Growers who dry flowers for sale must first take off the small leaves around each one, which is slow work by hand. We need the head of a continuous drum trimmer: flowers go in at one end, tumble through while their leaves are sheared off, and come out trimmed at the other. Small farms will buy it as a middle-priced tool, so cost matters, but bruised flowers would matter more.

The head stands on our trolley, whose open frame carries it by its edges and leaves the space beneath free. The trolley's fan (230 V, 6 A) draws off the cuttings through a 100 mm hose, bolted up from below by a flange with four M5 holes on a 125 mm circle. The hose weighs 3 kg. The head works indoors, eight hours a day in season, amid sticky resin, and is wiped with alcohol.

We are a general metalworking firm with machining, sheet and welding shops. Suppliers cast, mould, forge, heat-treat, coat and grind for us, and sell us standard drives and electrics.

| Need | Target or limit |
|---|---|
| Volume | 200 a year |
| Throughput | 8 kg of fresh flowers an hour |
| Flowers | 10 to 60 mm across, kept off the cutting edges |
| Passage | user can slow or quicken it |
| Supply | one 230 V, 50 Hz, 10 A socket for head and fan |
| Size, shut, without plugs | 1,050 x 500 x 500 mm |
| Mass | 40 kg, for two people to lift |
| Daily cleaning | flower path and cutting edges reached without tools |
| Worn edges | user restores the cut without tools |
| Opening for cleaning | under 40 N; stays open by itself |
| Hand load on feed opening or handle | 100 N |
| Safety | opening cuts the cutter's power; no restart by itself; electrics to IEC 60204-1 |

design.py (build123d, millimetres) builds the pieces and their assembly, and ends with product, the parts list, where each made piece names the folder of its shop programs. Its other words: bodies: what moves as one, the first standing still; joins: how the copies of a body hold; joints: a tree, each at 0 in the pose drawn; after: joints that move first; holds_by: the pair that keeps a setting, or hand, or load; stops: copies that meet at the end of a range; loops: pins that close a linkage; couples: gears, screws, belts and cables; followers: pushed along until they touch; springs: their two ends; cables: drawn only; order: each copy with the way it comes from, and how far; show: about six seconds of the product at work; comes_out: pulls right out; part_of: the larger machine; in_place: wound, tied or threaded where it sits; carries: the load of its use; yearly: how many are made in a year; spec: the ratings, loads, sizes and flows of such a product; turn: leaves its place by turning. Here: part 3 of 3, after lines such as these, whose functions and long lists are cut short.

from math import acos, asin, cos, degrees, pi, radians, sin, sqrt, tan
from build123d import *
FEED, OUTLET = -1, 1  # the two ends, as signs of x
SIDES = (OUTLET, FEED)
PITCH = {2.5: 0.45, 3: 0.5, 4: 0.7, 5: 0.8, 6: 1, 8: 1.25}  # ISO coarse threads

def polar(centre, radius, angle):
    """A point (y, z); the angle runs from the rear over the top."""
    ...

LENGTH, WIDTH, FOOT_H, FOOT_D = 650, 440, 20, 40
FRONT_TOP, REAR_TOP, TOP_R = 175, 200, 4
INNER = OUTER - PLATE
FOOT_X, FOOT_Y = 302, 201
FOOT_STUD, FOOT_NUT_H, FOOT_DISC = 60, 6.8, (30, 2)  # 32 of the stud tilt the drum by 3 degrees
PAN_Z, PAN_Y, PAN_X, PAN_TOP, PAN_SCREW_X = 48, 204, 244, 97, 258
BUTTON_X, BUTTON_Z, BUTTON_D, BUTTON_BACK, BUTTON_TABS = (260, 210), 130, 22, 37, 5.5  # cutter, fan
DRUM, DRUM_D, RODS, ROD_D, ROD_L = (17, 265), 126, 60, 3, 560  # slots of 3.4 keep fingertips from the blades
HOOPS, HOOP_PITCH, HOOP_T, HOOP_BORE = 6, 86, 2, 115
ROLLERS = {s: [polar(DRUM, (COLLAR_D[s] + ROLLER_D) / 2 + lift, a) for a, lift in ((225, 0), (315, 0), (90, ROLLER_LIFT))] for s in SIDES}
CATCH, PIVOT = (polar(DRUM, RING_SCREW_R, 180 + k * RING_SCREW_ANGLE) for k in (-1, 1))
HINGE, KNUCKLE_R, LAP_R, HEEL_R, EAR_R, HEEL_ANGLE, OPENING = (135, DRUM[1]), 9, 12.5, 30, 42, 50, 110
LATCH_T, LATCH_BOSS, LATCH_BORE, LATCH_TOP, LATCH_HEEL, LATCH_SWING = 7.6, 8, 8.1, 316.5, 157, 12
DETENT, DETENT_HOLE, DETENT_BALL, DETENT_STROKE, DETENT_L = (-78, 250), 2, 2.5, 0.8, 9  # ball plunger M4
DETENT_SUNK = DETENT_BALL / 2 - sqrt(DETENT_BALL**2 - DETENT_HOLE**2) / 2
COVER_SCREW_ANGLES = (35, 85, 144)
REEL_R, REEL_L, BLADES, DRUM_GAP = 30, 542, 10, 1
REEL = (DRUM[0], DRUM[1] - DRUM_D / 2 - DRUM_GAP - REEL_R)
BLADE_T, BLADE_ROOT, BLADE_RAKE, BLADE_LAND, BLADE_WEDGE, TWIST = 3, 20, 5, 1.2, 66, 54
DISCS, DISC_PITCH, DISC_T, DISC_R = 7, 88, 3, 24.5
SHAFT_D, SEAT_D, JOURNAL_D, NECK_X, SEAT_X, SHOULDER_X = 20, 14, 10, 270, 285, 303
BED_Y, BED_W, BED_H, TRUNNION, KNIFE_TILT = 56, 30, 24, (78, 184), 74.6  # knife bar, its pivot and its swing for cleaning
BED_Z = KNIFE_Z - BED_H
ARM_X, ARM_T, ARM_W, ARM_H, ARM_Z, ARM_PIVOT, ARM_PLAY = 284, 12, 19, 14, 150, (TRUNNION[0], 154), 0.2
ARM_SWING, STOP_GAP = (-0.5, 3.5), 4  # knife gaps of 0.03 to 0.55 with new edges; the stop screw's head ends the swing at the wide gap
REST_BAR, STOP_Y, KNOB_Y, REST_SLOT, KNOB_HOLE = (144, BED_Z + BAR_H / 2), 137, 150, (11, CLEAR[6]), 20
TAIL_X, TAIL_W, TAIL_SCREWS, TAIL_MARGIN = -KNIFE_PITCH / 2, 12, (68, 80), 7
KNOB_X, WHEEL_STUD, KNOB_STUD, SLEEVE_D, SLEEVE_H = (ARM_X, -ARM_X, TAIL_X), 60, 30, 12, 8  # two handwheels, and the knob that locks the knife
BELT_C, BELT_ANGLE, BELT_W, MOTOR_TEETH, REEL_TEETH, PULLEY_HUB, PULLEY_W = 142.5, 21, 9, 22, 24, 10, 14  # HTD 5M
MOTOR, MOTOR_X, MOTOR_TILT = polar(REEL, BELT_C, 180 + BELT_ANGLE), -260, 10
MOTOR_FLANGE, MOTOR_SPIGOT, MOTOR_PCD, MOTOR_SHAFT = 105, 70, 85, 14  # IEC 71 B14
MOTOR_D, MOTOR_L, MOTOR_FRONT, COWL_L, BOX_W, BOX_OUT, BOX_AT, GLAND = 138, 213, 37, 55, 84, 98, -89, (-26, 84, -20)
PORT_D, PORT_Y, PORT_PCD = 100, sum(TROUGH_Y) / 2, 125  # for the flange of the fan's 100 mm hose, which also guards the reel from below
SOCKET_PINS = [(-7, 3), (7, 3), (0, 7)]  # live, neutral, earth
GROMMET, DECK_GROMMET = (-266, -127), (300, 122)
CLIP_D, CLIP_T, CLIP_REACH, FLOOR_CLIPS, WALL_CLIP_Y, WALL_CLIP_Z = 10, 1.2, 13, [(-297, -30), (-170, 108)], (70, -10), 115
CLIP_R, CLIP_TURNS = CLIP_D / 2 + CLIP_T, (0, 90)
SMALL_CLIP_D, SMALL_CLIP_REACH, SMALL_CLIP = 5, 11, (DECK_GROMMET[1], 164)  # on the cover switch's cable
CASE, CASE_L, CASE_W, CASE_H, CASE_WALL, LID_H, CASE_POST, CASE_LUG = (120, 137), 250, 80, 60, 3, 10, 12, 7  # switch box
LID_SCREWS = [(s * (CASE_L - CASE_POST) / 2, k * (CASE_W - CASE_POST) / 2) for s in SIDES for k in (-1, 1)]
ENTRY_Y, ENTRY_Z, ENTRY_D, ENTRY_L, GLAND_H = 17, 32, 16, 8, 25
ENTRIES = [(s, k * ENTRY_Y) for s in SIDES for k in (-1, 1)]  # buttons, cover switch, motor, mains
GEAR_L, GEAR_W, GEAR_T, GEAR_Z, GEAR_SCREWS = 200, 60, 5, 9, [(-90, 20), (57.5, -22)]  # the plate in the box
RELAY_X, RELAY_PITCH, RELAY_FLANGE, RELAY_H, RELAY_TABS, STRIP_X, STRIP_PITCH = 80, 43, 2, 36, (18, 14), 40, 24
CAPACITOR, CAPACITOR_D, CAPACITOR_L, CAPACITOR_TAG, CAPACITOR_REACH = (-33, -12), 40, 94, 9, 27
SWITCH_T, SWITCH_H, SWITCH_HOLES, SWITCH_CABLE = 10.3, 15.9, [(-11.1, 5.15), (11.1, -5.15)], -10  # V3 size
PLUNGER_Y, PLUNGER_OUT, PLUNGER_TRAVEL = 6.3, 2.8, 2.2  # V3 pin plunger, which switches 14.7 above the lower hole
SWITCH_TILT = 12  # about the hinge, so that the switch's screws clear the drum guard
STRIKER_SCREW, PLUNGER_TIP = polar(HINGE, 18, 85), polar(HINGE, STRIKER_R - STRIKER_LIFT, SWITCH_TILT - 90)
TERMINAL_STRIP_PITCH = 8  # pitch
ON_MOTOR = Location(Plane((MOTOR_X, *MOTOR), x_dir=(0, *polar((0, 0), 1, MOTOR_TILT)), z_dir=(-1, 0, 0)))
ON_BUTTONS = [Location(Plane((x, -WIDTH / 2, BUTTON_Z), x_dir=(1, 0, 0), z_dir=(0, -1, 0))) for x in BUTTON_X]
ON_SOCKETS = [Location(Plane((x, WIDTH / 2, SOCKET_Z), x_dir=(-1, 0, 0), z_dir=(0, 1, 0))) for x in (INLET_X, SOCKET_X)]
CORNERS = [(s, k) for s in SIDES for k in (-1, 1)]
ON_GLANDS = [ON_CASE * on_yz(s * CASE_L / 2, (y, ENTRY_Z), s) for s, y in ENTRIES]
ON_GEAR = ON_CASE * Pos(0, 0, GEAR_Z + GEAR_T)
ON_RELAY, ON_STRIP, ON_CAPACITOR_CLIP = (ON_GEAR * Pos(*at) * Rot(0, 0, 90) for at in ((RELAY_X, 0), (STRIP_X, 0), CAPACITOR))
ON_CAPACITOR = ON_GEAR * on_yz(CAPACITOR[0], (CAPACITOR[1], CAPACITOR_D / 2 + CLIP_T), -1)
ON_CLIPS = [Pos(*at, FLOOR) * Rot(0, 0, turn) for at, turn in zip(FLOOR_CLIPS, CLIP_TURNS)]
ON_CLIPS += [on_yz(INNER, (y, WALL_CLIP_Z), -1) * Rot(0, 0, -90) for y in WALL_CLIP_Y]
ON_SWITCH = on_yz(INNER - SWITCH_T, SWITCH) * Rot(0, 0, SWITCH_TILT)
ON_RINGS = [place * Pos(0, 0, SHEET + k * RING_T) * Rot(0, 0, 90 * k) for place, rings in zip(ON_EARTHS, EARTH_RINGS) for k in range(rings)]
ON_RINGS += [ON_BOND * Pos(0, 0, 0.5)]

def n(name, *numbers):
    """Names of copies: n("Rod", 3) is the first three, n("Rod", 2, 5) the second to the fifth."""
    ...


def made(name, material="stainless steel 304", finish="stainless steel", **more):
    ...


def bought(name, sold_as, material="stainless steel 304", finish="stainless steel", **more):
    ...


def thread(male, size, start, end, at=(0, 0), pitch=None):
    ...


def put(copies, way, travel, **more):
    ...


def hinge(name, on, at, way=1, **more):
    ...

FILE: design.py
def wire(colour, *points, d=3):
    ways = [Vector(b) - Vector(a) for a, b in zip(points[:1] + points, points[1:] + points[-1:])]
    return {"d": d, "finish": colour, "through": [["frame", list(point), list(way.normalized())] for point, way in zip(points, ways)]}


def cores(sheath, *ends):
    """The cores that leave a unit's own cable: for each its colour, then its way to a terminal."""
    return [wire(colour, sheath, *way, d=2) for colour, *way in ends]


def loom(run, *leads):
    """A sheath along run, and its cores: for each its colour, its way in the switch box, and its way at the far end."""
    return [wire(SHEATH, *run, d=CLIP_D),
            *[wire(colour, *near[::-1], *[(x, *polar((y, z), 3, k * 360 / len(leads))) for x, y, z in run], *far, d=2)
              for k, (colour, near, far) in enumerate(leads)]]


def spot(place, *point):
    return tuple((place * Pos(*point)).position)


ENDS, PLATES = ((1, OUTLET), (2, FEED)), {1: "Outlet plate-1", 2: "Feed plate-1"}
ALUMINIUM, REEL_STEEL = ("aluminium 6061-T6", "aluminium"), ("case-hardening steel 16MnCr5", "nickel")

X, Y, Z, BACK, FORE, BELOW = [1, 0, 0], [0, 1, 0], [0, 0, 1], [-1, 0, 0], [0, -1, 0], [0, 0, -1]
MOTOR_NAME = "single-phase induction motor 71 B14, 0.25 kW, 1365 rpm, 230 V, IP55, with manual-reset thermal cut-out"
BUTTON_NAME = "stainless push button 22 mm, latching, changeover, 250 V 16 A"
SWITCH_NAME = "sealed limit switch IP67, V3 size, NC contact with positive opening to IEC 60947-5-1, 250 V 10 A, with moulded-in cable"
STRIP_NAME = "terminal strip, 5 poles, 2.5 mm2, 450 V, 24 A"
FOOT_NAME = f"rubber levelling foot 40 x 20, recessed for its nut, stud M8 x {FOOT_STUD}"
DETENT_NAME = "ball plunger M4 x 9, slot, stainless, 4 to 9 N"
LIVE, NEUTRAL, GROUND, BLACK, SHEATH = "brown plastic", "blue plastic", "green plastic", "black plastic", "black rubber"
INLET, SOCKET = ([spot(place, x, y, -32) for x, y in SOCKET_PINS] for place in ON_SOCKETS)
# These terminals are ways: the points that lead to each, and last the terminal itself.
CUTTER_TABS, FAN_TABS = ([[spot(place, k * BUTTON_TABS, 0, -BUTTON_BACK - z) for z in (15, 0)] for k in (1, 0, -1)] for place in ON_BUTTONS)  # NC, common, NO
CONTACT, COIL = ([[spot(ON_RELAY, k * RELAY_TABS[0] / 2, j * RELAY_TABS[1] / 2, RELAY_H + z) for z in (10, 0)] for k in (1, -1)] for j in (-1, 1))
FEED_POLES, OUTLET_POLES = ([[spot(ON_STRIP, k * TERMINAL_STRIP_PITCH, j * y, z) for y, z in ((18, 44), (16, 8), (6, 3.4))] for k in range(-2, 3)]
                            for j in (1, -1))  # live, fan's live, neutral, earth, motor's live
TAGS = [[spot(ON_CAPACITOR, x, 0, CAPACITOR_L / 2 + CAPACITOR_TAG + z) for z in (8, 0)] for x in (-8, 8)]
BUTTON_RUN, SWITCH_RUN, MOTOR_RUN, MAINS_RUN = ([spot(place, 0, 0, z) for z in (-ENTRY_L - 4, -ENTRY_L, 0, GLAND_H, GLAND_H + 6)] for place in ON_GLANDS)
BUTTON_RUN += [(296, 108, 98), *[spot(place, 0, y, CLIP_R) for place in ON_CLIPS[2:] for y in (10, -10)], (296, -70, 120), (255, -135, 130)]
SWITCH_RUN += [(296, 146, 92), *[(INNER - SMALL_CLIP_D / 2 - CLIP_T, SMALL_CLIP[0], SMALL_CLIP[1] + z) for z in (-15, 6)],
               *[(*DECK_GROMMET, REAR_TOP + z) for z in (-6, 5)], spot(ON_SWITCH, SWITCH_CABLE, -SWITCH_H / 2, SWITCH_T / 2)]
MOTOR_RUN += [*[spot(ON_CLIPS[1], 0, y, CLIP_R) for y in (-15, 15)], (-275, 106, 57), (-298, 70, 57), *[spot(ON_CLIPS[0], 0, y, CLIP_R) for y in (15, -15)],
              (-295, -58, 58), (-289, -71, 65), (-283, -83, 72), (-281, -97, 74.5), (-279, -112, 71), (-273, -124, 61),
              (*GROMMET, PAN_Z), (-259, GROMMET[1], 39.5), (-250, GROMMET[1], 34.5), spot(ON_MOTOR, *GLAND)]  # bends of 3 diameters
MAINS_RUN += [(-70, 160, 92), (-110, 160, 108)]
OVER, PAST = spot(ON_GEAR, -102, 22, 42), [spot(ON_GEAR, 95, y, 42) for y in (-24, 24)]  # the ways past the capacitor and the relay
LUGS = [spot(place, 17, 0, 2.15) for place in ON_RINGS]

product = {
    "name": "Drum trimmer head",
    "yearly": 200,
    "part_of": "drum trimmer, on the trolley that carries its suction fan, hose and bag",
    "pieces": {
        **made("Outlet plate", *ALUMINIUM), **made("Feed plate", *ALUMINIUM), **made("Outlet skin", *ALUMINIUM), **made("Feed skin", *ALUMINIUM),
        **made("Low bar", *ALUMINIUM), **made("Rest bar", *ALUMINIUM), **made("Foot block", *ALUMINIUM),
        **made("Front casing"), **made("Rear casing"), **made("Hood"), **made("Hood cap"), **made("Pan", "aluminium 5754", "aluminium"), **made("Trough"),
        **made("Lower face ring"), **made("Upper face ring"), **made("Cover"),
        **made("Outlet arch", *ALUMINIUM), **made("Feed arch", *ALUMINIUM), **made("Latch"), **made("Latch pin"),
        **made("Catch pin"), **made("Striker"), **made("Hopper flange"), **made("Chute"),
        **made("Drive ring"), **made("Rod"), **made("Hoop"), **made("End ring"), **made("Feed collar"),
        **made("Outlet collar"), **made("Roller", "acetal (POM)", "black plastic"),
        **made("Reel shaft", *REEL_STEEL), **made("Disc", "mild steel S235", "nickel"), **made("Blade", *REEL_STEEL),
        **made("Bed knife", "stainless steel 420"), **made("Knife bar", "stainless steel 430"), **made("Trunnion"),
        **made("Arm", *ALUMINIUM), **made("Spring"), **made("Motor plate"), **made("Spacer", *ALUMINIUM),
        **made("Arm pin"), **made("Tail", *ALUMINIUM), **made("Bearing block", *ALUMINIUM), **made("Gear plate", *ALUMINIUM),
        # Screws that have no lock nut, lock washer or locking patch go in with medium threadlocker.
        **bought("Skin screw", "ISO10642 M4x12"), **bought("Ring screw", "ISO10642 M4x12"), **bought("Knife screw", "ISO10642 M4x12"),
        **bought("Feed pin screw", "ISO10642 M4x12"), **bought("Outlet pin screw", "ISO10642 M4x16"),
        **bought("Small ring screw", "ISO10642 M3x10"), **bought("Block screw", "ISO10642 M5x20"),
        **bought("Bar screw", "ISO10642 M6x25"), **bought("Tail screw", "ISO4762 M5x20"), **bought("Bearing screw", "ISO4762 M5x50"),
        **bought("Stop screw", "ISO4017 M6x55"), **bought("Foot nut", "ISO4032 M8"),
        **bought("Tab screw", "ISO7380 M4x10"), **bought("Gear screw", "ISO7380 M4x10"), **bought("Lid screw", "ISO7380 M4x20"),
        **bought("Capacitor screw", "ISO4762 M4x8"), **bought("Earth screw", "ISO4762 M4x8"), **bought("Striker washer", "ISO7089 M4"),
        **bought("Deck screw", "ISO7380 M4x10"), **bought("Pan screw", "ISO7380 M4x10"), **bought("Cover screw", "ISO7380 M4x8"),
        **bought("Hopper screw", "ISO7380 M5x12"), **bought("Hopper washer", "ISO7089 M5"), **bought("Trough screw", "ISO7380 M4x8"),
        **bought("Motor screw", "ISO4762 M6x14"), **bought("Mount screw", "ISO10642 M6x70"),
        **bought("Mount nut", "serrated flange nut M6, DIN 6923, A2", threads=[thread(False, 6, 0, 6)]),
        **bought("Strip screw", "ISO4762 M2.5x12"), **bought("Switch screw", "ISO4762 M3x16"), **bought("Relay screw", "ISO4762 M3x8"),
        **bought("Clip screw", "ISO4762 M4x8"), **bought("Guard prop", "ISO4762 M4x8"), **bought("Striker screw", "ISO4762 M4x16"),
        **bought("Hood nut", "ISO10511 M4"), **bought("Clip nut", "ISO10511 M4"), **bought("Earth nut", "ISO4032 M4"),
        **bought("Hinge nut", "ISO4035 M6"), **bought("Jam nut", "ISO4035 M6"), **bought("Box nut", "ISO10511 M4"),
        **bought("Wave washer", "DIN137 M8"),  # form A, curved, 0.5 thick
        # Clinch studs and nuts are of the hardened grade for stainless sheet; their flush heads and grooves are not drawn
        **bought("Hood stud", "STUD M4x10"), **bought("Clip stud", "STUD M4x10"), **bought("Earth stud", "STUD M4x10"),
        **bought("Port stud", "STUD M5x12"), **bought("Box stud", "STUD M4x12"), **bought("Clinch nut", "CLINCH M4"),
        **bought("Set screw", "set screw M5 x 6, cup point", threads=[thread(True, 5, 0, 6)]),
        **bought("Wing screw", "wing screw M4 x 8, DIN 316, with locking patch", finish="blackened steel", threads=[thread(True, 4, 0, -8)]),
        **bought("Roller screw", "shoulder screw 8 x 20, M6, ISO 7379, A2", threads=[thread(True, 6, 0, -11)]),
        **bought("Hinge screw", "shoulder screw 8 x 6, M6, A2", threads=[thread(True, 6, 0, -11)]),
        **bought("Handwheel", "star knob 32, DIN 6336, stainless stud M6x60 with locking patch", "PA6", "black plastic", grams=24,
                 threads=[thread(True, 6, 0, -WHEEL_STUD)]),
        **bought("Knife knob", "star knob 32, DIN 6336, stainless stud M6x30", "PA6", "black plastic", grams=18, threads=[thread(True, 6, 0, -KNOB_STUD)]),
        **bought("Sleeve", "spacer sleeve for M6, 12 x 6.2 x 8, stainless"),
        **bought("Detent body", DETENT_NAME, threads=[thread(True, 4, -DETENT_L, 0)]), **bought("Detent ball", DETENT_NAME, "hardened steel"),
        **bought("Foot", FOOT_NAME, "rubber", "black rubber"),
        **bought("Foot stud", FOOT_NAME, threads=[thread(True, 8, 0, FOOT_STUD)]),
        **bought("Bearing inner ring", "BEARING 6200"), **bought("Bearing outer ring", "BEARING 6200"),  # 2RS; balls and seals are not drawn
        **bought("Key", "parallel key DIN6885 A 5 x 5 x 16"),
        **bought("Drive tyre", "O-ring NBR 70, cord 7, bore 155, stretched on", "rubber NBR", "black rubber"),
        **bought("Roller tyre", "O-ring NBR 70, cord 3, bore 18, stretched on", "rubber NBR", "black rubber"),
        **bought("Belt", "timing belt HTD 5M, 9 wide, endless, 400 long", "rubber", "black rubber", flexible=True),
        **{name: {"bought": f"timing pulley HTD 5M, {teeth} teeth, 9 mm belt, bore {bore}, keyway, {flanges}", "material": "aluminium", "finish": "aluminium",
                  "threads": [{"male": False, "d": 5, "pitch": 0.8, "from": [0, bore / 2, PULLEY_W + PULLEY_HUB / 2], "to": [0, 13.5, PULLEY_W + PULLEY_HUB / 2]}]}
           for name, teeth, bore, flanges in (("Reel pulley", REEL_TEETH, SEAT_D, "two flanges"), ("Motor pulley", MOTOR_TEETH, MOTOR_SHAFT, "no flanges"))},
        **bought("Motor", MOTOR_NAME, "aluminium", "black paint", grams=5750,
                 threads=[thread(False, 6, 0, -11, polar((0, 0), MOTOR_PCD / 2, 45 + 90 * k)) for k in range(4)]),
        **bought("Motor shaft", MOTOR_NAME, "steel C45", "steel"),
        **bought("Button body", BUTTON_NAME, finish="#55585c paint", grams=29, threads=[thread(True, BUTTON_D, 0, -16, pitch=1)]),
        **bought("Button ring", BUTTON_NAME, "PC", "black plastic"), **bought("Button", BUTTON_NAME),
        **bought("Button nut", BUTTON_NAME, threads=[thread(False, BUTTON_D, 0, 3, pitch=1)]),
        **bought("Mains inlet", "appliance inlet IEC 60320 C14, 250 V 10 A, with fuse T10 A, snap-in", "PA6", "black plastic", grams=17),
        **bought("Fan outlet", "appliance outlet IEC 60320 F, 250 V 10 A, snap-in", "PA6", "black plastic", grams=17),
        **bought("Switch box", "junction box IP66, 250 x 80 x 70, with mounting lugs, brass inserts and four threaded entries M16", "PC V0", "light grey plastic", grams=260,
                 threads=[*[thread(False, 4, CASE_H, CASE_H - 12, at) for at in LID_SCREWS], *[thread(False, 4, GEAR_Z, 2, at) for at in GEAR_SCREWS],
                          *[{"male": False, "d": ENTRY_D, "pitch": 1.5, "from": [s * CASE_L / 2, y, ENTRY_Z], "to": [s * (CASE_L / 2 - ENTRY_L), y, ENTRY_Z]}
                            for s, y in ENTRIES]]),
        **bought("Box lid", "lid with gasket for junction box IP66, 250 x 80", "PC V0", "light grey plastic", grams=90),
        **bought("Gland", "GLAND M16", "PA6", "light grey plastic"),
        **bought("Capacitor", "motor run capacitor 20 uF 450 V, class P2, 40 x 94, tags", "PP", "white plastic", grams=140),
        **bought("Capacitor clip", "nylon P-clip for a capacitor of 40, screw M4", "PA6", "black plastic", grams=2.5),
        **bought("Relay", "power relay, flange mount, coil 230 V, one make contact 250 V 30 A, tabs 6.3", "PBT-GF30", "black plastic", grams=35),
        **bought("Cable clip", "nylon P-clip for a cable of 10, screw M4", "PA6", "black plastic", grams=0.85),
        **bought("Small clip", "nylon P-clip for a cable of 5, screw M4", "PA6", "black plastic", grams=0.6),
        **bought("Terminal strip housing", STRIP_NAME, "PA6", "white plastic", grams=4.4),
        **bought("Terminal strip tubes", STRIP_NAME, "brass", "brass", grams=4.8),
        **bought("Terminal strip screws", STRIP_NAME, "zinc steel", "zinc steel", grams=1.9),
        **bought("Cover switch", SWITCH_NAME, "PBT-GF30", "black plastic"), **bought("Switch plunger", SWITCH_NAME, "PBT-GF30", "red plastic"),
        **bought("Grommet", "rubber grommet for a 20 mm hole, 20 x 15, 1.5 mm panel", "rubber", "black rubber", grams=1.9, flexible=True),
        **bought("Small grommet", "rubber grommet for an 8 mm hole, 8 x 5, 1.5 mm panel", "rubber", "black rubber", grams=0.5, flexible=True),
        **bought("Earth terminal", "crimp ring terminal M4, 0.5-1.5 mm2", "copper", "tin"),
        **bought("Earth washer", "toothed lock washer M4, DIN 6798 A"),
    },
    "bodies": {
        "frame": [],
        "motor": ["Motor shaft-1", "Motor pulley-1", "Set screw-2"],
        "reel": ["Reel shaft-1", *n("Disc", DISCS), *n("Blade", BLADES), *n("Bearing inner ring", 2), "Key-1", "Reel pulley-1", "Set screw-1"],
        "drum": ["Drive ring-1", "Drive tyre-1", *n("Rod", RODS), *n("Hoop", HOOPS), "End ring-1", "Outlet collar-1", "Feed collar-1"],
        "cover": ["Cover-1", "Outlet arch-1", "Feed arch-1", *n("Cover screw", 6), "Upper face ring-1", "Ring screw-2", "Striker-1", "Striker screw-1",
                  "Striker washer-1", *n("Catch pin", 2), "Outlet pin screw-2", "Feed pin screw-2", *n("Roller screw", 5, 6)],
        **{f"arm {k}": [f"Arm-{k}", f"Stop screw-{k}", f"Jam nut-{k}"] for k in (1, 2)},
        "knife": ["Knife bar-1", "Bed knife-1", *n("Knife screw", 7), *n("Trunnion", 2), "Tail-1", *n("Tail screw", 2)],
        "knife knob": ["Knife knob-1", "Sleeve-3"],
        **{f"roller {k}": [f"Roller-{k}", f"Roller tyre-{k}"] for k in range(1, 7)},
        **{f"latch {k}": [f"Latch-{k}", f"Detent body-{k}"] for k in (1, 2)},
        **{f"detent {k}": [f"Detent ball-{k}"] for k in (1, 2)},
        **{f"handwheel {k}": [f"Handwheel-{k}", f"Sleeve-{k}"] for k in (1, 2)},
        **{f"foot {k}": [f"Foot-{k}", f"Foot stud-{k}", f"Foot nut-{k}"] for k in range(1, 5)},
        "cutter button": ["Button-1"], "fan button": ["Button-2"], "interlock": ["Switch plunger-1"],
    },

    "joins": [  # all welds are TIG
        *[[rod, ring, "weld"] for rod in n("Rod", RODS) for ring in ("Drive ring-1", *n("Hoop", HOOPS), "End ring-1")],
        ["Outlet collar-1", "End ring-1", "weld"], ["Feed collar-1", "Drive ring-1", "weld"],
        *[[piece, disc, "weld"] for disc in n("Disc", DISCS) for piece in ("Reel shaft-1", *n("Blade", BLADES))],
        ["Chute-1", "Hopper flange-1", "weld"], *[[cap, "Hood-1", "weld"] for cap in n("Hood cap", 2)],
        *[[ring, "Reel shaft-1", "press"] for ring in n("Bearing inner ring", 2)],
        *[[pin, "Knife bar-1", "press"] for pin in n("Trunnion", 2)], ["Arm pin-1", "Outlet plate-1", "press"], ["Arm pin-2", "Feed plate-1", "press"],
        *[[stud, "Front casing-1", "press"] for stud in (*n("Hood stud", 4), "Earth stud-2")], ["Earth stud-3", "Rear casing-1", "press"],
        *[[stud, "Trough-1", "press"] for stud in n("Port stud", 4)],
        *[[piece, "Pan-1", "press"] for piece in (*n("Clinch nut", 2), *n("Clip stud", 2), *n("Box stud", 2), "Earth stud-1")],
        ["Mains inlet-1", "Rear casing-1", "snap"], ["Fan outlet-1", "Rear casing-1", "snap"], ["Capacitor clip-1", "Capacitor-1", "clamp"],
    ],
    "joints": [
        hinge("motor", "frame", MOTOR, -1), hinge("reel", "frame", REEL, -1),
        hinge("drum", "frame", DRUM),  # it has no axle: six rollers hold it, and with the cover open it lifts off the lower four
        hinge("cover", "frame", HINGE, -1, range=[0, OPENING], after={"latch 1": LATCH_SWING, "latch 2": LATCH_SWING}, holds_by="hand"),
        *[hinge(f"latch {k}", "frame", PIVOT, range=[0, LATCH_SWING], holds_by=[f"Detent ball-{k}", PLATES[k]]) for k in (1, 2)],
        *[{"name": f"detent {k}", "type": "slide", "on": f"latch {k}", "moves": f"detent {k}", "at": [s * (INNER + LATCH_T), *DETENT], "axis": [-s, 0, 0],
           "range": [DETENT_SUNK - DETENT_STROKE, DETENT_SUNK]} for k, s in ENDS],
        *[hinge(f"roller {k + 1}", "cover" if k > 3 else "frame", ROLLERS[SIDES[k % 2]][k // 2], -1) for k in range(6)],
        # The knife's gap is tried with the knife knob tight. Only the blades stop the arms on their side, so that the handwheels can follow wear.
        *[hinge(f"arm {k}", "frame", ARM_PIVOT, -1, range=list(ARM_SWING)) for k in (1, 2)],
        # The trunnions' play in the arms lets the knife lie skew by 0.25 degrees. With the drum out and the knob unscrewed, it tilts up and stays.
        {"name": "knife", "type": "ball", "on": "arm 1", "moves": "knife", "at": [ARM_X, *TRUNNION], "axis": BACK,
         "range": {"tilt": [-0.25, 0.25], "lean": [-0.25, 0.25], "turn": [-ARM_SWING[1] - 0.1, KNIFE_TILT]}},
        {"name": "knife knob", "type": "screw", "on": "knife", "moves": "knife knob", "at": [TAIL_X, KNOB_Y, BED_Z], "axis": BELOW, "pitch": PITCH[6],
         "range": [-360 * TAIL_W / PITCH[6], 0], "comes_out": True, "holds_by": ["Sleeve-3", "Rest bar-1"]},
        *[{"name": f"handwheel {k}", "type": "screw", "on": f"arm {k}", "moves": f"handwheel {k}", "at": [s * ARM_X, KNOB_Y, ARM_Z], "axis": BELOW,
           "pitch": PITCH[6], "range": [-360 * (ARM_H + 1) / PITCH[6], 210], "comes_out": True, "after": {"knife knob": -180},
           "holds_by": [f"Sleeve-{k}", "Rest bar-1"]} for k, s in ENDS],
        *[{"name": f"foot {k}", "type": "screw", "on": "frame", "moves": f"foot {k}", "at": [s * FOOT_X, j * FOOT_Y, FOOT_H], "axis": Z, "pitch": PITCH[8],
           "range": [-360 * (FOOT_STUD - FOOT_NUT_H) / PITCH[8], 0], "comes_out": True, "holds_by": [f"Foot nut-{k}", f"Foot block-{k}"]}
          for k, (s, j) in enumerate(CORNERS, 1)],
        *[{"name": name, "type": "slide", "on": "frame", "moves": name, "at": [x, -WIDTH / 2, BUTTON_Z], "axis": Y, "range": [0, 3]}
          for name, x in zip(("cutter button", "fan button"), BUTTON_X)],
        {"name": "interlock", "type": "slide", "on": "frame", "moves": "interlock", "at": [INNER - SWITCH_T / 2, *PLUNGER_TIP],
         "axis": [0, *polar((0, 0), 1, SWITCH_TILT + 90)], "range": [-PLUNGER_TRAVEL, 0]},
    ],
    "loops": [{"between": ["knife", "arm 2"], "at": [-ARM_X, *TRUNNION], "axis": BACK}],
    "stops": [
        *[{"joint": "cover", "at": at, "between": ["Outlet arch-1", "Outlet plate-1"]} for at in (0, OPENING)],
        *[{"joint": f"latch {k}", "at": at, "between": [f"Latch-{k}", stop]} for k in (1, 2) for at, stop in ((0, f"Catch pin-{k}"), (LATCH_SWING, PLATES[k]))],
        *[{"joint": f"arm {k}", "at": ARM_SWING[1], "between": [f"Stop screw-{k}", "Rest bar-1"]} for k in (1, 2)],
        {"joint": "knife knob", "at": 0, "between": ["Sleeve-3", "Rest bar-1"]},
        *[{"joint": f"foot {k}", "at": 0, "between": [f"Foot nut-{k}", f"Foot block-{k}"]} for k in range(1, 5)],
    ],
    "couples": [
        {"follows": "reel", "drive": "motor", "between": ["Reel pulley-1", "Motor pulley-1"], "belt": "Belt-1"},
        {"follows": "drum", "drive": "reel", "between": ["Drive tyre-1", "Reel shaft-1"], "friction": True},
        *[{"follows": f"roller {k}", "drive": "drum", "between": [f"Roller tyre-{k}", "Outlet collar-1" if k % 2 else "Feed collar-1"], "friction": True} for k in range(1, 7)],
    ],
    "followers": [
        *[{"joint": f"arm {k}", "between": [f"Sleeve-{k}", "Rest bar-1"], "toward": 1} for k in (1, 2)],
        {"joint": "knife.turn", "between": ["Tail-1", "Rest bar-1"], "toward": -1},
        *[{"joint": f"detent {k}", "between": [f"Detent ball-{k}", PLATES[k]], "toward": -1} for k in (1, 2)],
        {"joint": "interlock", "between": ["Switch plunger-1", "Striker-1"], "toward": 1},
    ],
    "springs": [{"copy": f"Spring-{k}", "from": [f"arm {k}", [s * ARM_X, KNOB_Y, ARM_Z]], "to": ["frame", [s * ARM_X, KNOB_Y, BED_Z]]} for k, s in ENDS],
    # The live runs from the fuse to the fan's button, and through the cover switch to the relay. While the cutter's button is out, its NC contact
    # pulls the relay in, which then holds itself; pressed, the button passes the relay's current on to the motor. After the cover was open or the
    # mains failed, the motor starts only when the button is let out and pressed again.
    # Every tab takes a fully insulated receptacle, and a rubber boot covers the back of each button and socket; they are not drawn
    "cables": [
        *loom(MAINS_RUN, (LIVE, [OVER, *FEED_POLES[0]], [(-100, 174, 124), INLET[0]]), (LIVE, [OVER, *FEED_POLES[1]], [(-148, 174, 122), SOCKET[0]]),
              (NEUTRAL, [OVER, *FEED_POLES[2]], [(-112, 174, 122), INLET[1]]), (GROUND, [OVER, *FEED_POLES[3]], [(-124, 186, 80), LUGS[1]])),
        *loom(BUTTON_RUN, (LIVE, [PAST[0], *OUTLET_POLES[0]], FAN_TABS[1]), (LIVE, [PAST[0], *OUTLET_POLES[1]], FAN_TABS[2]),
              (LIVE, CONTACT[0], CUTTER_TABS[0]), (LIVE, CONTACT[1], CUTTER_TABS[1]), (LIVE, [PAST[0], *OUTLET_POLES[4]], CUTTER_TABS[2]),
              (GROUND, [PAST[0], *OUTLET_POLES[3]], [(283, -155, 160), LUGS[4]])),
        wire(SHEATH, *MOTOR_RUN, d=CLIP_D),
        *cores(MOTOR_RUN[0], *[(colour, OVER, *pole) for colour, pole in zip((NEUTRAL, GROUND, LIVE), FEED_POLES[2:])], *[(BLACK, *tag) for tag in TAGS]),
        wire(SHEATH, *SWITCH_RUN, d=SMALL_CLIP_D), *cores(SWITCH_RUN[0], (LIVE, PAST[1], *OUTLET_POLES[0]), (LIVE, *CONTACT[0])),
        wire(NEUTRAL, *COIL[0][::-1], *OUTLET_POLES[2], d=2), wire(LIVE, *CONTACT[1][::-1], *COIL[1], d=2),
        wire(NEUTRAL, INLET[1], (-118, 172, 132), (-155, 172, 134), SOCKET[1]),
        wire(GROUND, INLET[2], (-96, 172, 126), (-90, 146, 72), LUGS[0]),
        wire(GROUND, INLET[2], (-112, 170, 140), (-150, 170, 141), SOCKET[2]),
        wire(GROUND, LUGS[2], (-165, 154, 70), (-168, 176, 170), LUGS[5]),
        wire(GROUND, LUGS[3], (-118, 124, 56), (-60, 170, 54), (-20, 180.5, 54), (260, 180.5, 54), (294, 166, 62), (298, 161, 92), LUGS[6]),
    ],
    "order": [
        *[{"group": f"roller {k}", "steps": [{"put": [f"Roller-{k}"]}, put([f"Roller tyre-{k}"], X if k % 2 else BACK, 15)]} for k in range(1, 7)],
        {"group": "drum", "steps": [
            {"put": ["Drive ring-1"]}, put(n("Rod", RODS), X, 10),
            *[put([hoop], X, 520) for hoop in n("Hoop", HOOPS)], put(["End ring-1"], X, 10),
            put(["Outlet collar-1"], X, 10), put(["Feed collar-1"], BACK, 10), put(["Drive tyre-1"], BACK, 55)]},
        {"group": "reel", "steps": [
            {"put": ["Reel shaft-1"]}, *[put([disc], X, 600) for disc in n("Disc", DISCS)],
            *[put([blade], X, 600, lead=REEL_L * 360 / TWIST, at=[0, *REEL]) for blade in n("Blade", BLADES)],
            put(["Key-1"], Z, 10), put(["Reel pulley-1"], BACK, 40), put(["Set screw-1"], Y, 10),
            put(["Bearing inner ring-1", "Bearing outer ring-1"], X, 15), put(["Bearing inner ring-2", "Bearing outer ring-2"], BACK, 15),
            put(["Bearing block-1"], X, 15), put(["Bearing block-2"], BACK, 15)]},
        {"group": "knife", "steps": [
            {"put": ["Knife bar-1"]}, put(["Trunnion-1"], X, 25), put(["Trunnion-2"], BACK, 25), put(["Tail-1"], BELOW, 10),
            put(n("Tail screw", 2), BELOW, 25), put(["Arm-1"], X, 15), put(["Arm-2"], BACK, 15)]},
        *[{"group": f"latch {k}", "steps": [{"put": [f"Latch-{k}"]}, put([f"Detent body-{k}", f"Detent ball-{k}"], [-s, 0, 0], 15)]} for k, s in ENDS],
        {"group": "outlet end", "steps": [
            {"put": ["Outlet plate-1"]}, put(["Arm pin-1"], BACK, 15), put(["Lower face ring-1"], X, 10), put([*n("Small ring screw", 4), "Ring screw-1"], X, 15),
            put(["@roller 1"], BACK, 15), put(["@roller 3"], BACK, 15), put(["@latch 1"], BACK, 15),
            put([*n("Cable clip", 3, 4), "Small clip-1", "Earth washer-4"], BACK, 10),
            put(["Roller screw-1", "Roller screw-3", "Wave washer-1", "Earth terminal-7"], BACK, 45),
            put([*n("Clip screw", 3), "Guard prop-1", "Earth screw-1"], BACK, 15),
            put(["Latch pin-1"], BACK, 15), put(["Outlet pin screw-1"], X, 20)]},
        {"group": "capacitor", "steps": [{"put": ["Capacitor-1"]}, put(["Capacitor clip-1"], X, 60)]},
        {"group": "switch box", "steps": [
            {"put": ["Switch box-1"]}, put(n("Gland", 2), X, 15), put(n("Gland", 3, 4), BACK, 15), put(["Gear plate-1"], Z, 60), put(n("Gear screw", 2), Z, 15),
            put(["Relay-1"], Z, 50), put([f"Terminal strip {part}-1" for part in ("housing", "tubes", "screws")], Z, 50), put(["@capacitor"], Z, 50),
            put([*n("Relay screw", 2), *n("Strip screw", 2), "Capacitor screw-1"], Z, 15), put(["Box lid-1"], Z, 10), put(n("Lid screw", 4), Z, 25)]},
        {"group": "drive", "steps": [
            {"put": ["Motor-1", "Motor shaft-1"]}, put(["Motor plate-1"], BACK, 35), put(n("Motor screw", 4), BACK, 20),
            put(["Motor pulley-1"], BACK, 25), put(["Set screw-2"], [0, *polar((0, 0), 1, MOTOR_TILT + 90)], 10)]},
        {"group": "pan", "steps": [
            {"put": ["Pan-1"]}, put(n("Clinch nut", 2), Z, 10), put(["Earth stud-1", *n("Clip stud", 2), *n("Box stud", 2)], BELOW, 15),
            {"put": ["Grommet-1"], "path": [[43, 0, 0], [0, 0, 15]]}, put(n("Cable clip", 2), Z, 15), put(["@switch box"], Z, 15),
            put([*n("Clip nut", 2), *n("Box nut", 2)], Z, 15),
            *[put([part], Z, 15) for part in (*n("Earth terminal", 4), "Earth washer-1", "Earth nut-1")]]},
        {"group": "trough", "steps": [{"put": ["Trough-1"]}, put(n("Port stud", 4), Z, 15)]},
        {"group": "front", "steps": [
            {"put": ["Front casing-1"]}, put(n("Hood stud", 4), BELOW, 15), put(["Earth stud-2"], Z, 15),
            *[put([part], BELOW, 15) for part in ("Earth terminal-5", "Earth washer-2", "Earth nut-2")],
            *[put([f"{part}-{k}" for part in ("Button body", "Button ring", "Button")], FORE, 45) for k in (1, 2)], put(n("Button nut", 2), Y, 40)]},
        {"group": "rear", "steps": [
            {"put": ["Rear casing-1"]}, put(["Mains inlet-1", "Fan outlet-1"], Y, 40), put(["Small grommet-1"], X, 40), put(["Earth stud-3"], Z, 15),
            *[put([part], BELOW, 15) for part in ("Earth terminal-6", "Earth washer-3", "Earth nut-3")]]},
        {"group": "hood", "steps": [{"put": ["Hood-1"]}, put(n("Hood cap", 2), BELOW, 40)]},
        {"group": "hopper", "steps": [{"put": ["Hopper flange-1"]}, put(["Chute-1"], [-1, 0, -1], 30)]},
        {"group": "cover", "steps": [
            {"put": ["Cover-1"]}, put(["Outlet arch-1"], X, 20), put(["Feed arch-1"], BACK, 20),
            *[put([f"Cover screw-{k}", f"Cover screw-{k + 3}"], [0, *polar((0, 0), 1, a)], 12) for k, a in enumerate(COVER_SCREW_ANGLES, 1)],
            put(["Upper face ring-1"], X, 10), put(["Striker washer-1"], BACK, 10), put(["Striker-1"], BACK, 15),
            put(["@roller 5"], BACK, 15), put(["@roller 6"], X, 15),
            put(["Ring screw-2", "Roller screw-6"], X, 45), put(["Striker screw-1", "Roller screw-5"], BACK, 45)]},
        *[{"group": f"foot {k}", "steps": [{"put": [f"Foot-{k}", f"Foot stud-{k}"]}, put([f"Foot nut-{k}"], Z, 65)]} for k in range(1, 5)],
        {"put": ["Feed plate-1"]}, put(["Arm pin-2"], X, 15),
        put(["@roller 2"], X, 15), put(["@roller 4"], X, 15), put(["@latch 2"], X, 15), put([*n("Low bar", 2), "Rest bar-1"], X, 15),
        put(["Roller screw-2", "Roller screw-4", "Wave washer-2", "Guard prop-2"], X, 45), put(["Latch pin-2"], X, 15),
        put([*n("Bar screw", 7, 12), "Feed pin screw-1"], BACK, 30),
        put(["@knife"], X, 15), put(["@outlet end"], X, 40), put(n("Bar screw", 6), X, 30),
        put(n("Spring", 2), Y, 20), put(n("Jam nut", 2), FORE, 15), put(n("Stop screw", 2), Z, 60),
        put(["@reel"], Z, 150), put(n("Bearing screw", 4), Z, 55),  # in service the reel lifts out this way, past the tilted knife
        put(["Bed knife-1"], Z, 10), put(n("Knife screw", 7), Z, 15),
        put(n("Mount screw", 3), BACK, 75), put(n("Spacer", 3), X, 62), put(["@drive"], X, 60),
        {"put": ["Belt-1"], "in_place": "wound"},  # the endless belt goes in with the reel, and is then slid onto the motor's pulley
        put(n("Mount nut", 3), X, 10),
        put(["@pan"], BELOW, 100), put(n("Pan screw", 4), BELOW, 15),
        put(n("Foot block", 4), BELOW, 30), put(n("Block screw", 4), X, 25), put(n("Block screw", 5, 8), BACK, 25),
        *[put([f"@foot {k}"], BELOW, 60) for k in range(1, 5)],
        put(["@trough"], BELOW, 180), put(["Wing screw-1", "Trough screw-1"], BELOW, 15),
        put(["@front"], FORE, 200), put(["@rear"], Y, 140), put(n("Deck screw", 8), Z, 15), put(n("Tab screw", 4), BELOW, 15),
        put(["@hood"], Z, 30), put([*n("Hood nut", 4), *n("Sleeve", 3)], Z, 20), put([*n("Handwheel", 2), "Knife knob-1"], Z, 65),
        put(["Cover switch-1", "Switch plunger-1"], Y, 50), put(n("Switch screw", 2), BACK, 30),
        put(["Outlet skin-1"], X, 10), put(["Feed skin-1"], BACK, 10), put(n("Skin screw", 6), X, 15), put(n("Skin screw", 7, 12), BACK, 15),
        put(["@drum"], Z, 150), put(["@cover"], Z, 150),
        put(["Hinge screw-1"], BACK, 35), put(["Hinge screw-2", "Hinge nut-1"], X, 20), put(["Hinge nut-2"], BACK, 10),
        *[{"put": [pin], "path": [[-12 * s, 0, 0], [0, -4, -40], [0, 0, -62], [0, -160, 0]]} for pin, s in zip(n("Catch pin", 2), SIDES)],
        put(["Outlet pin screw-2"], X, 20), put(["Feed pin screw-2"], BACK, 20),
        put(n("Hopper washer", 2), BACK, 10), put(["@hopper"], BACK, 20), put(n("Hopper screw", 2), BACK, 15),
    ],
    "show": [
        {"move": {"cutter button": 2, "fan button": 2}, "seconds": 0.4},
        {"move": {"motor": 2520}, "seconds": 3, "steady": True},
        {"move": {"cutter button": 0, "fan button": 0}, "seconds": 0.3},
        {"move": {"latch 1": LATCH_SWING, "latch 2": LATCH_SWING}, "seconds": 0.5},
        {"move": {"cover": OPENING}, "seconds": 1.4},
        {"move": {"cover": 0}, "seconds": 1},
        {"move": {"latch 1": 0, "latch 2": 0}, "seconds": 0.4},
    ],
    "carries": [{"on": ["Chute-1"], "newtons": 10}],
    "spec": {"volts": 230, "watts": 250,
             "size": [None, WIDTH, None],
             "flows": [{"of": "air", "bar": 0.014, "in": [345, *DRUM], "out": [0, PORT_Y, PAN_Z + 2], "bore": 5}],  # most enters by the cover's holes
             "loads": [{"joint": "reel", "newton_metres": 1.9}, {"on": "Chute-1", "newtons": 100, "way": BELOW}]},
}
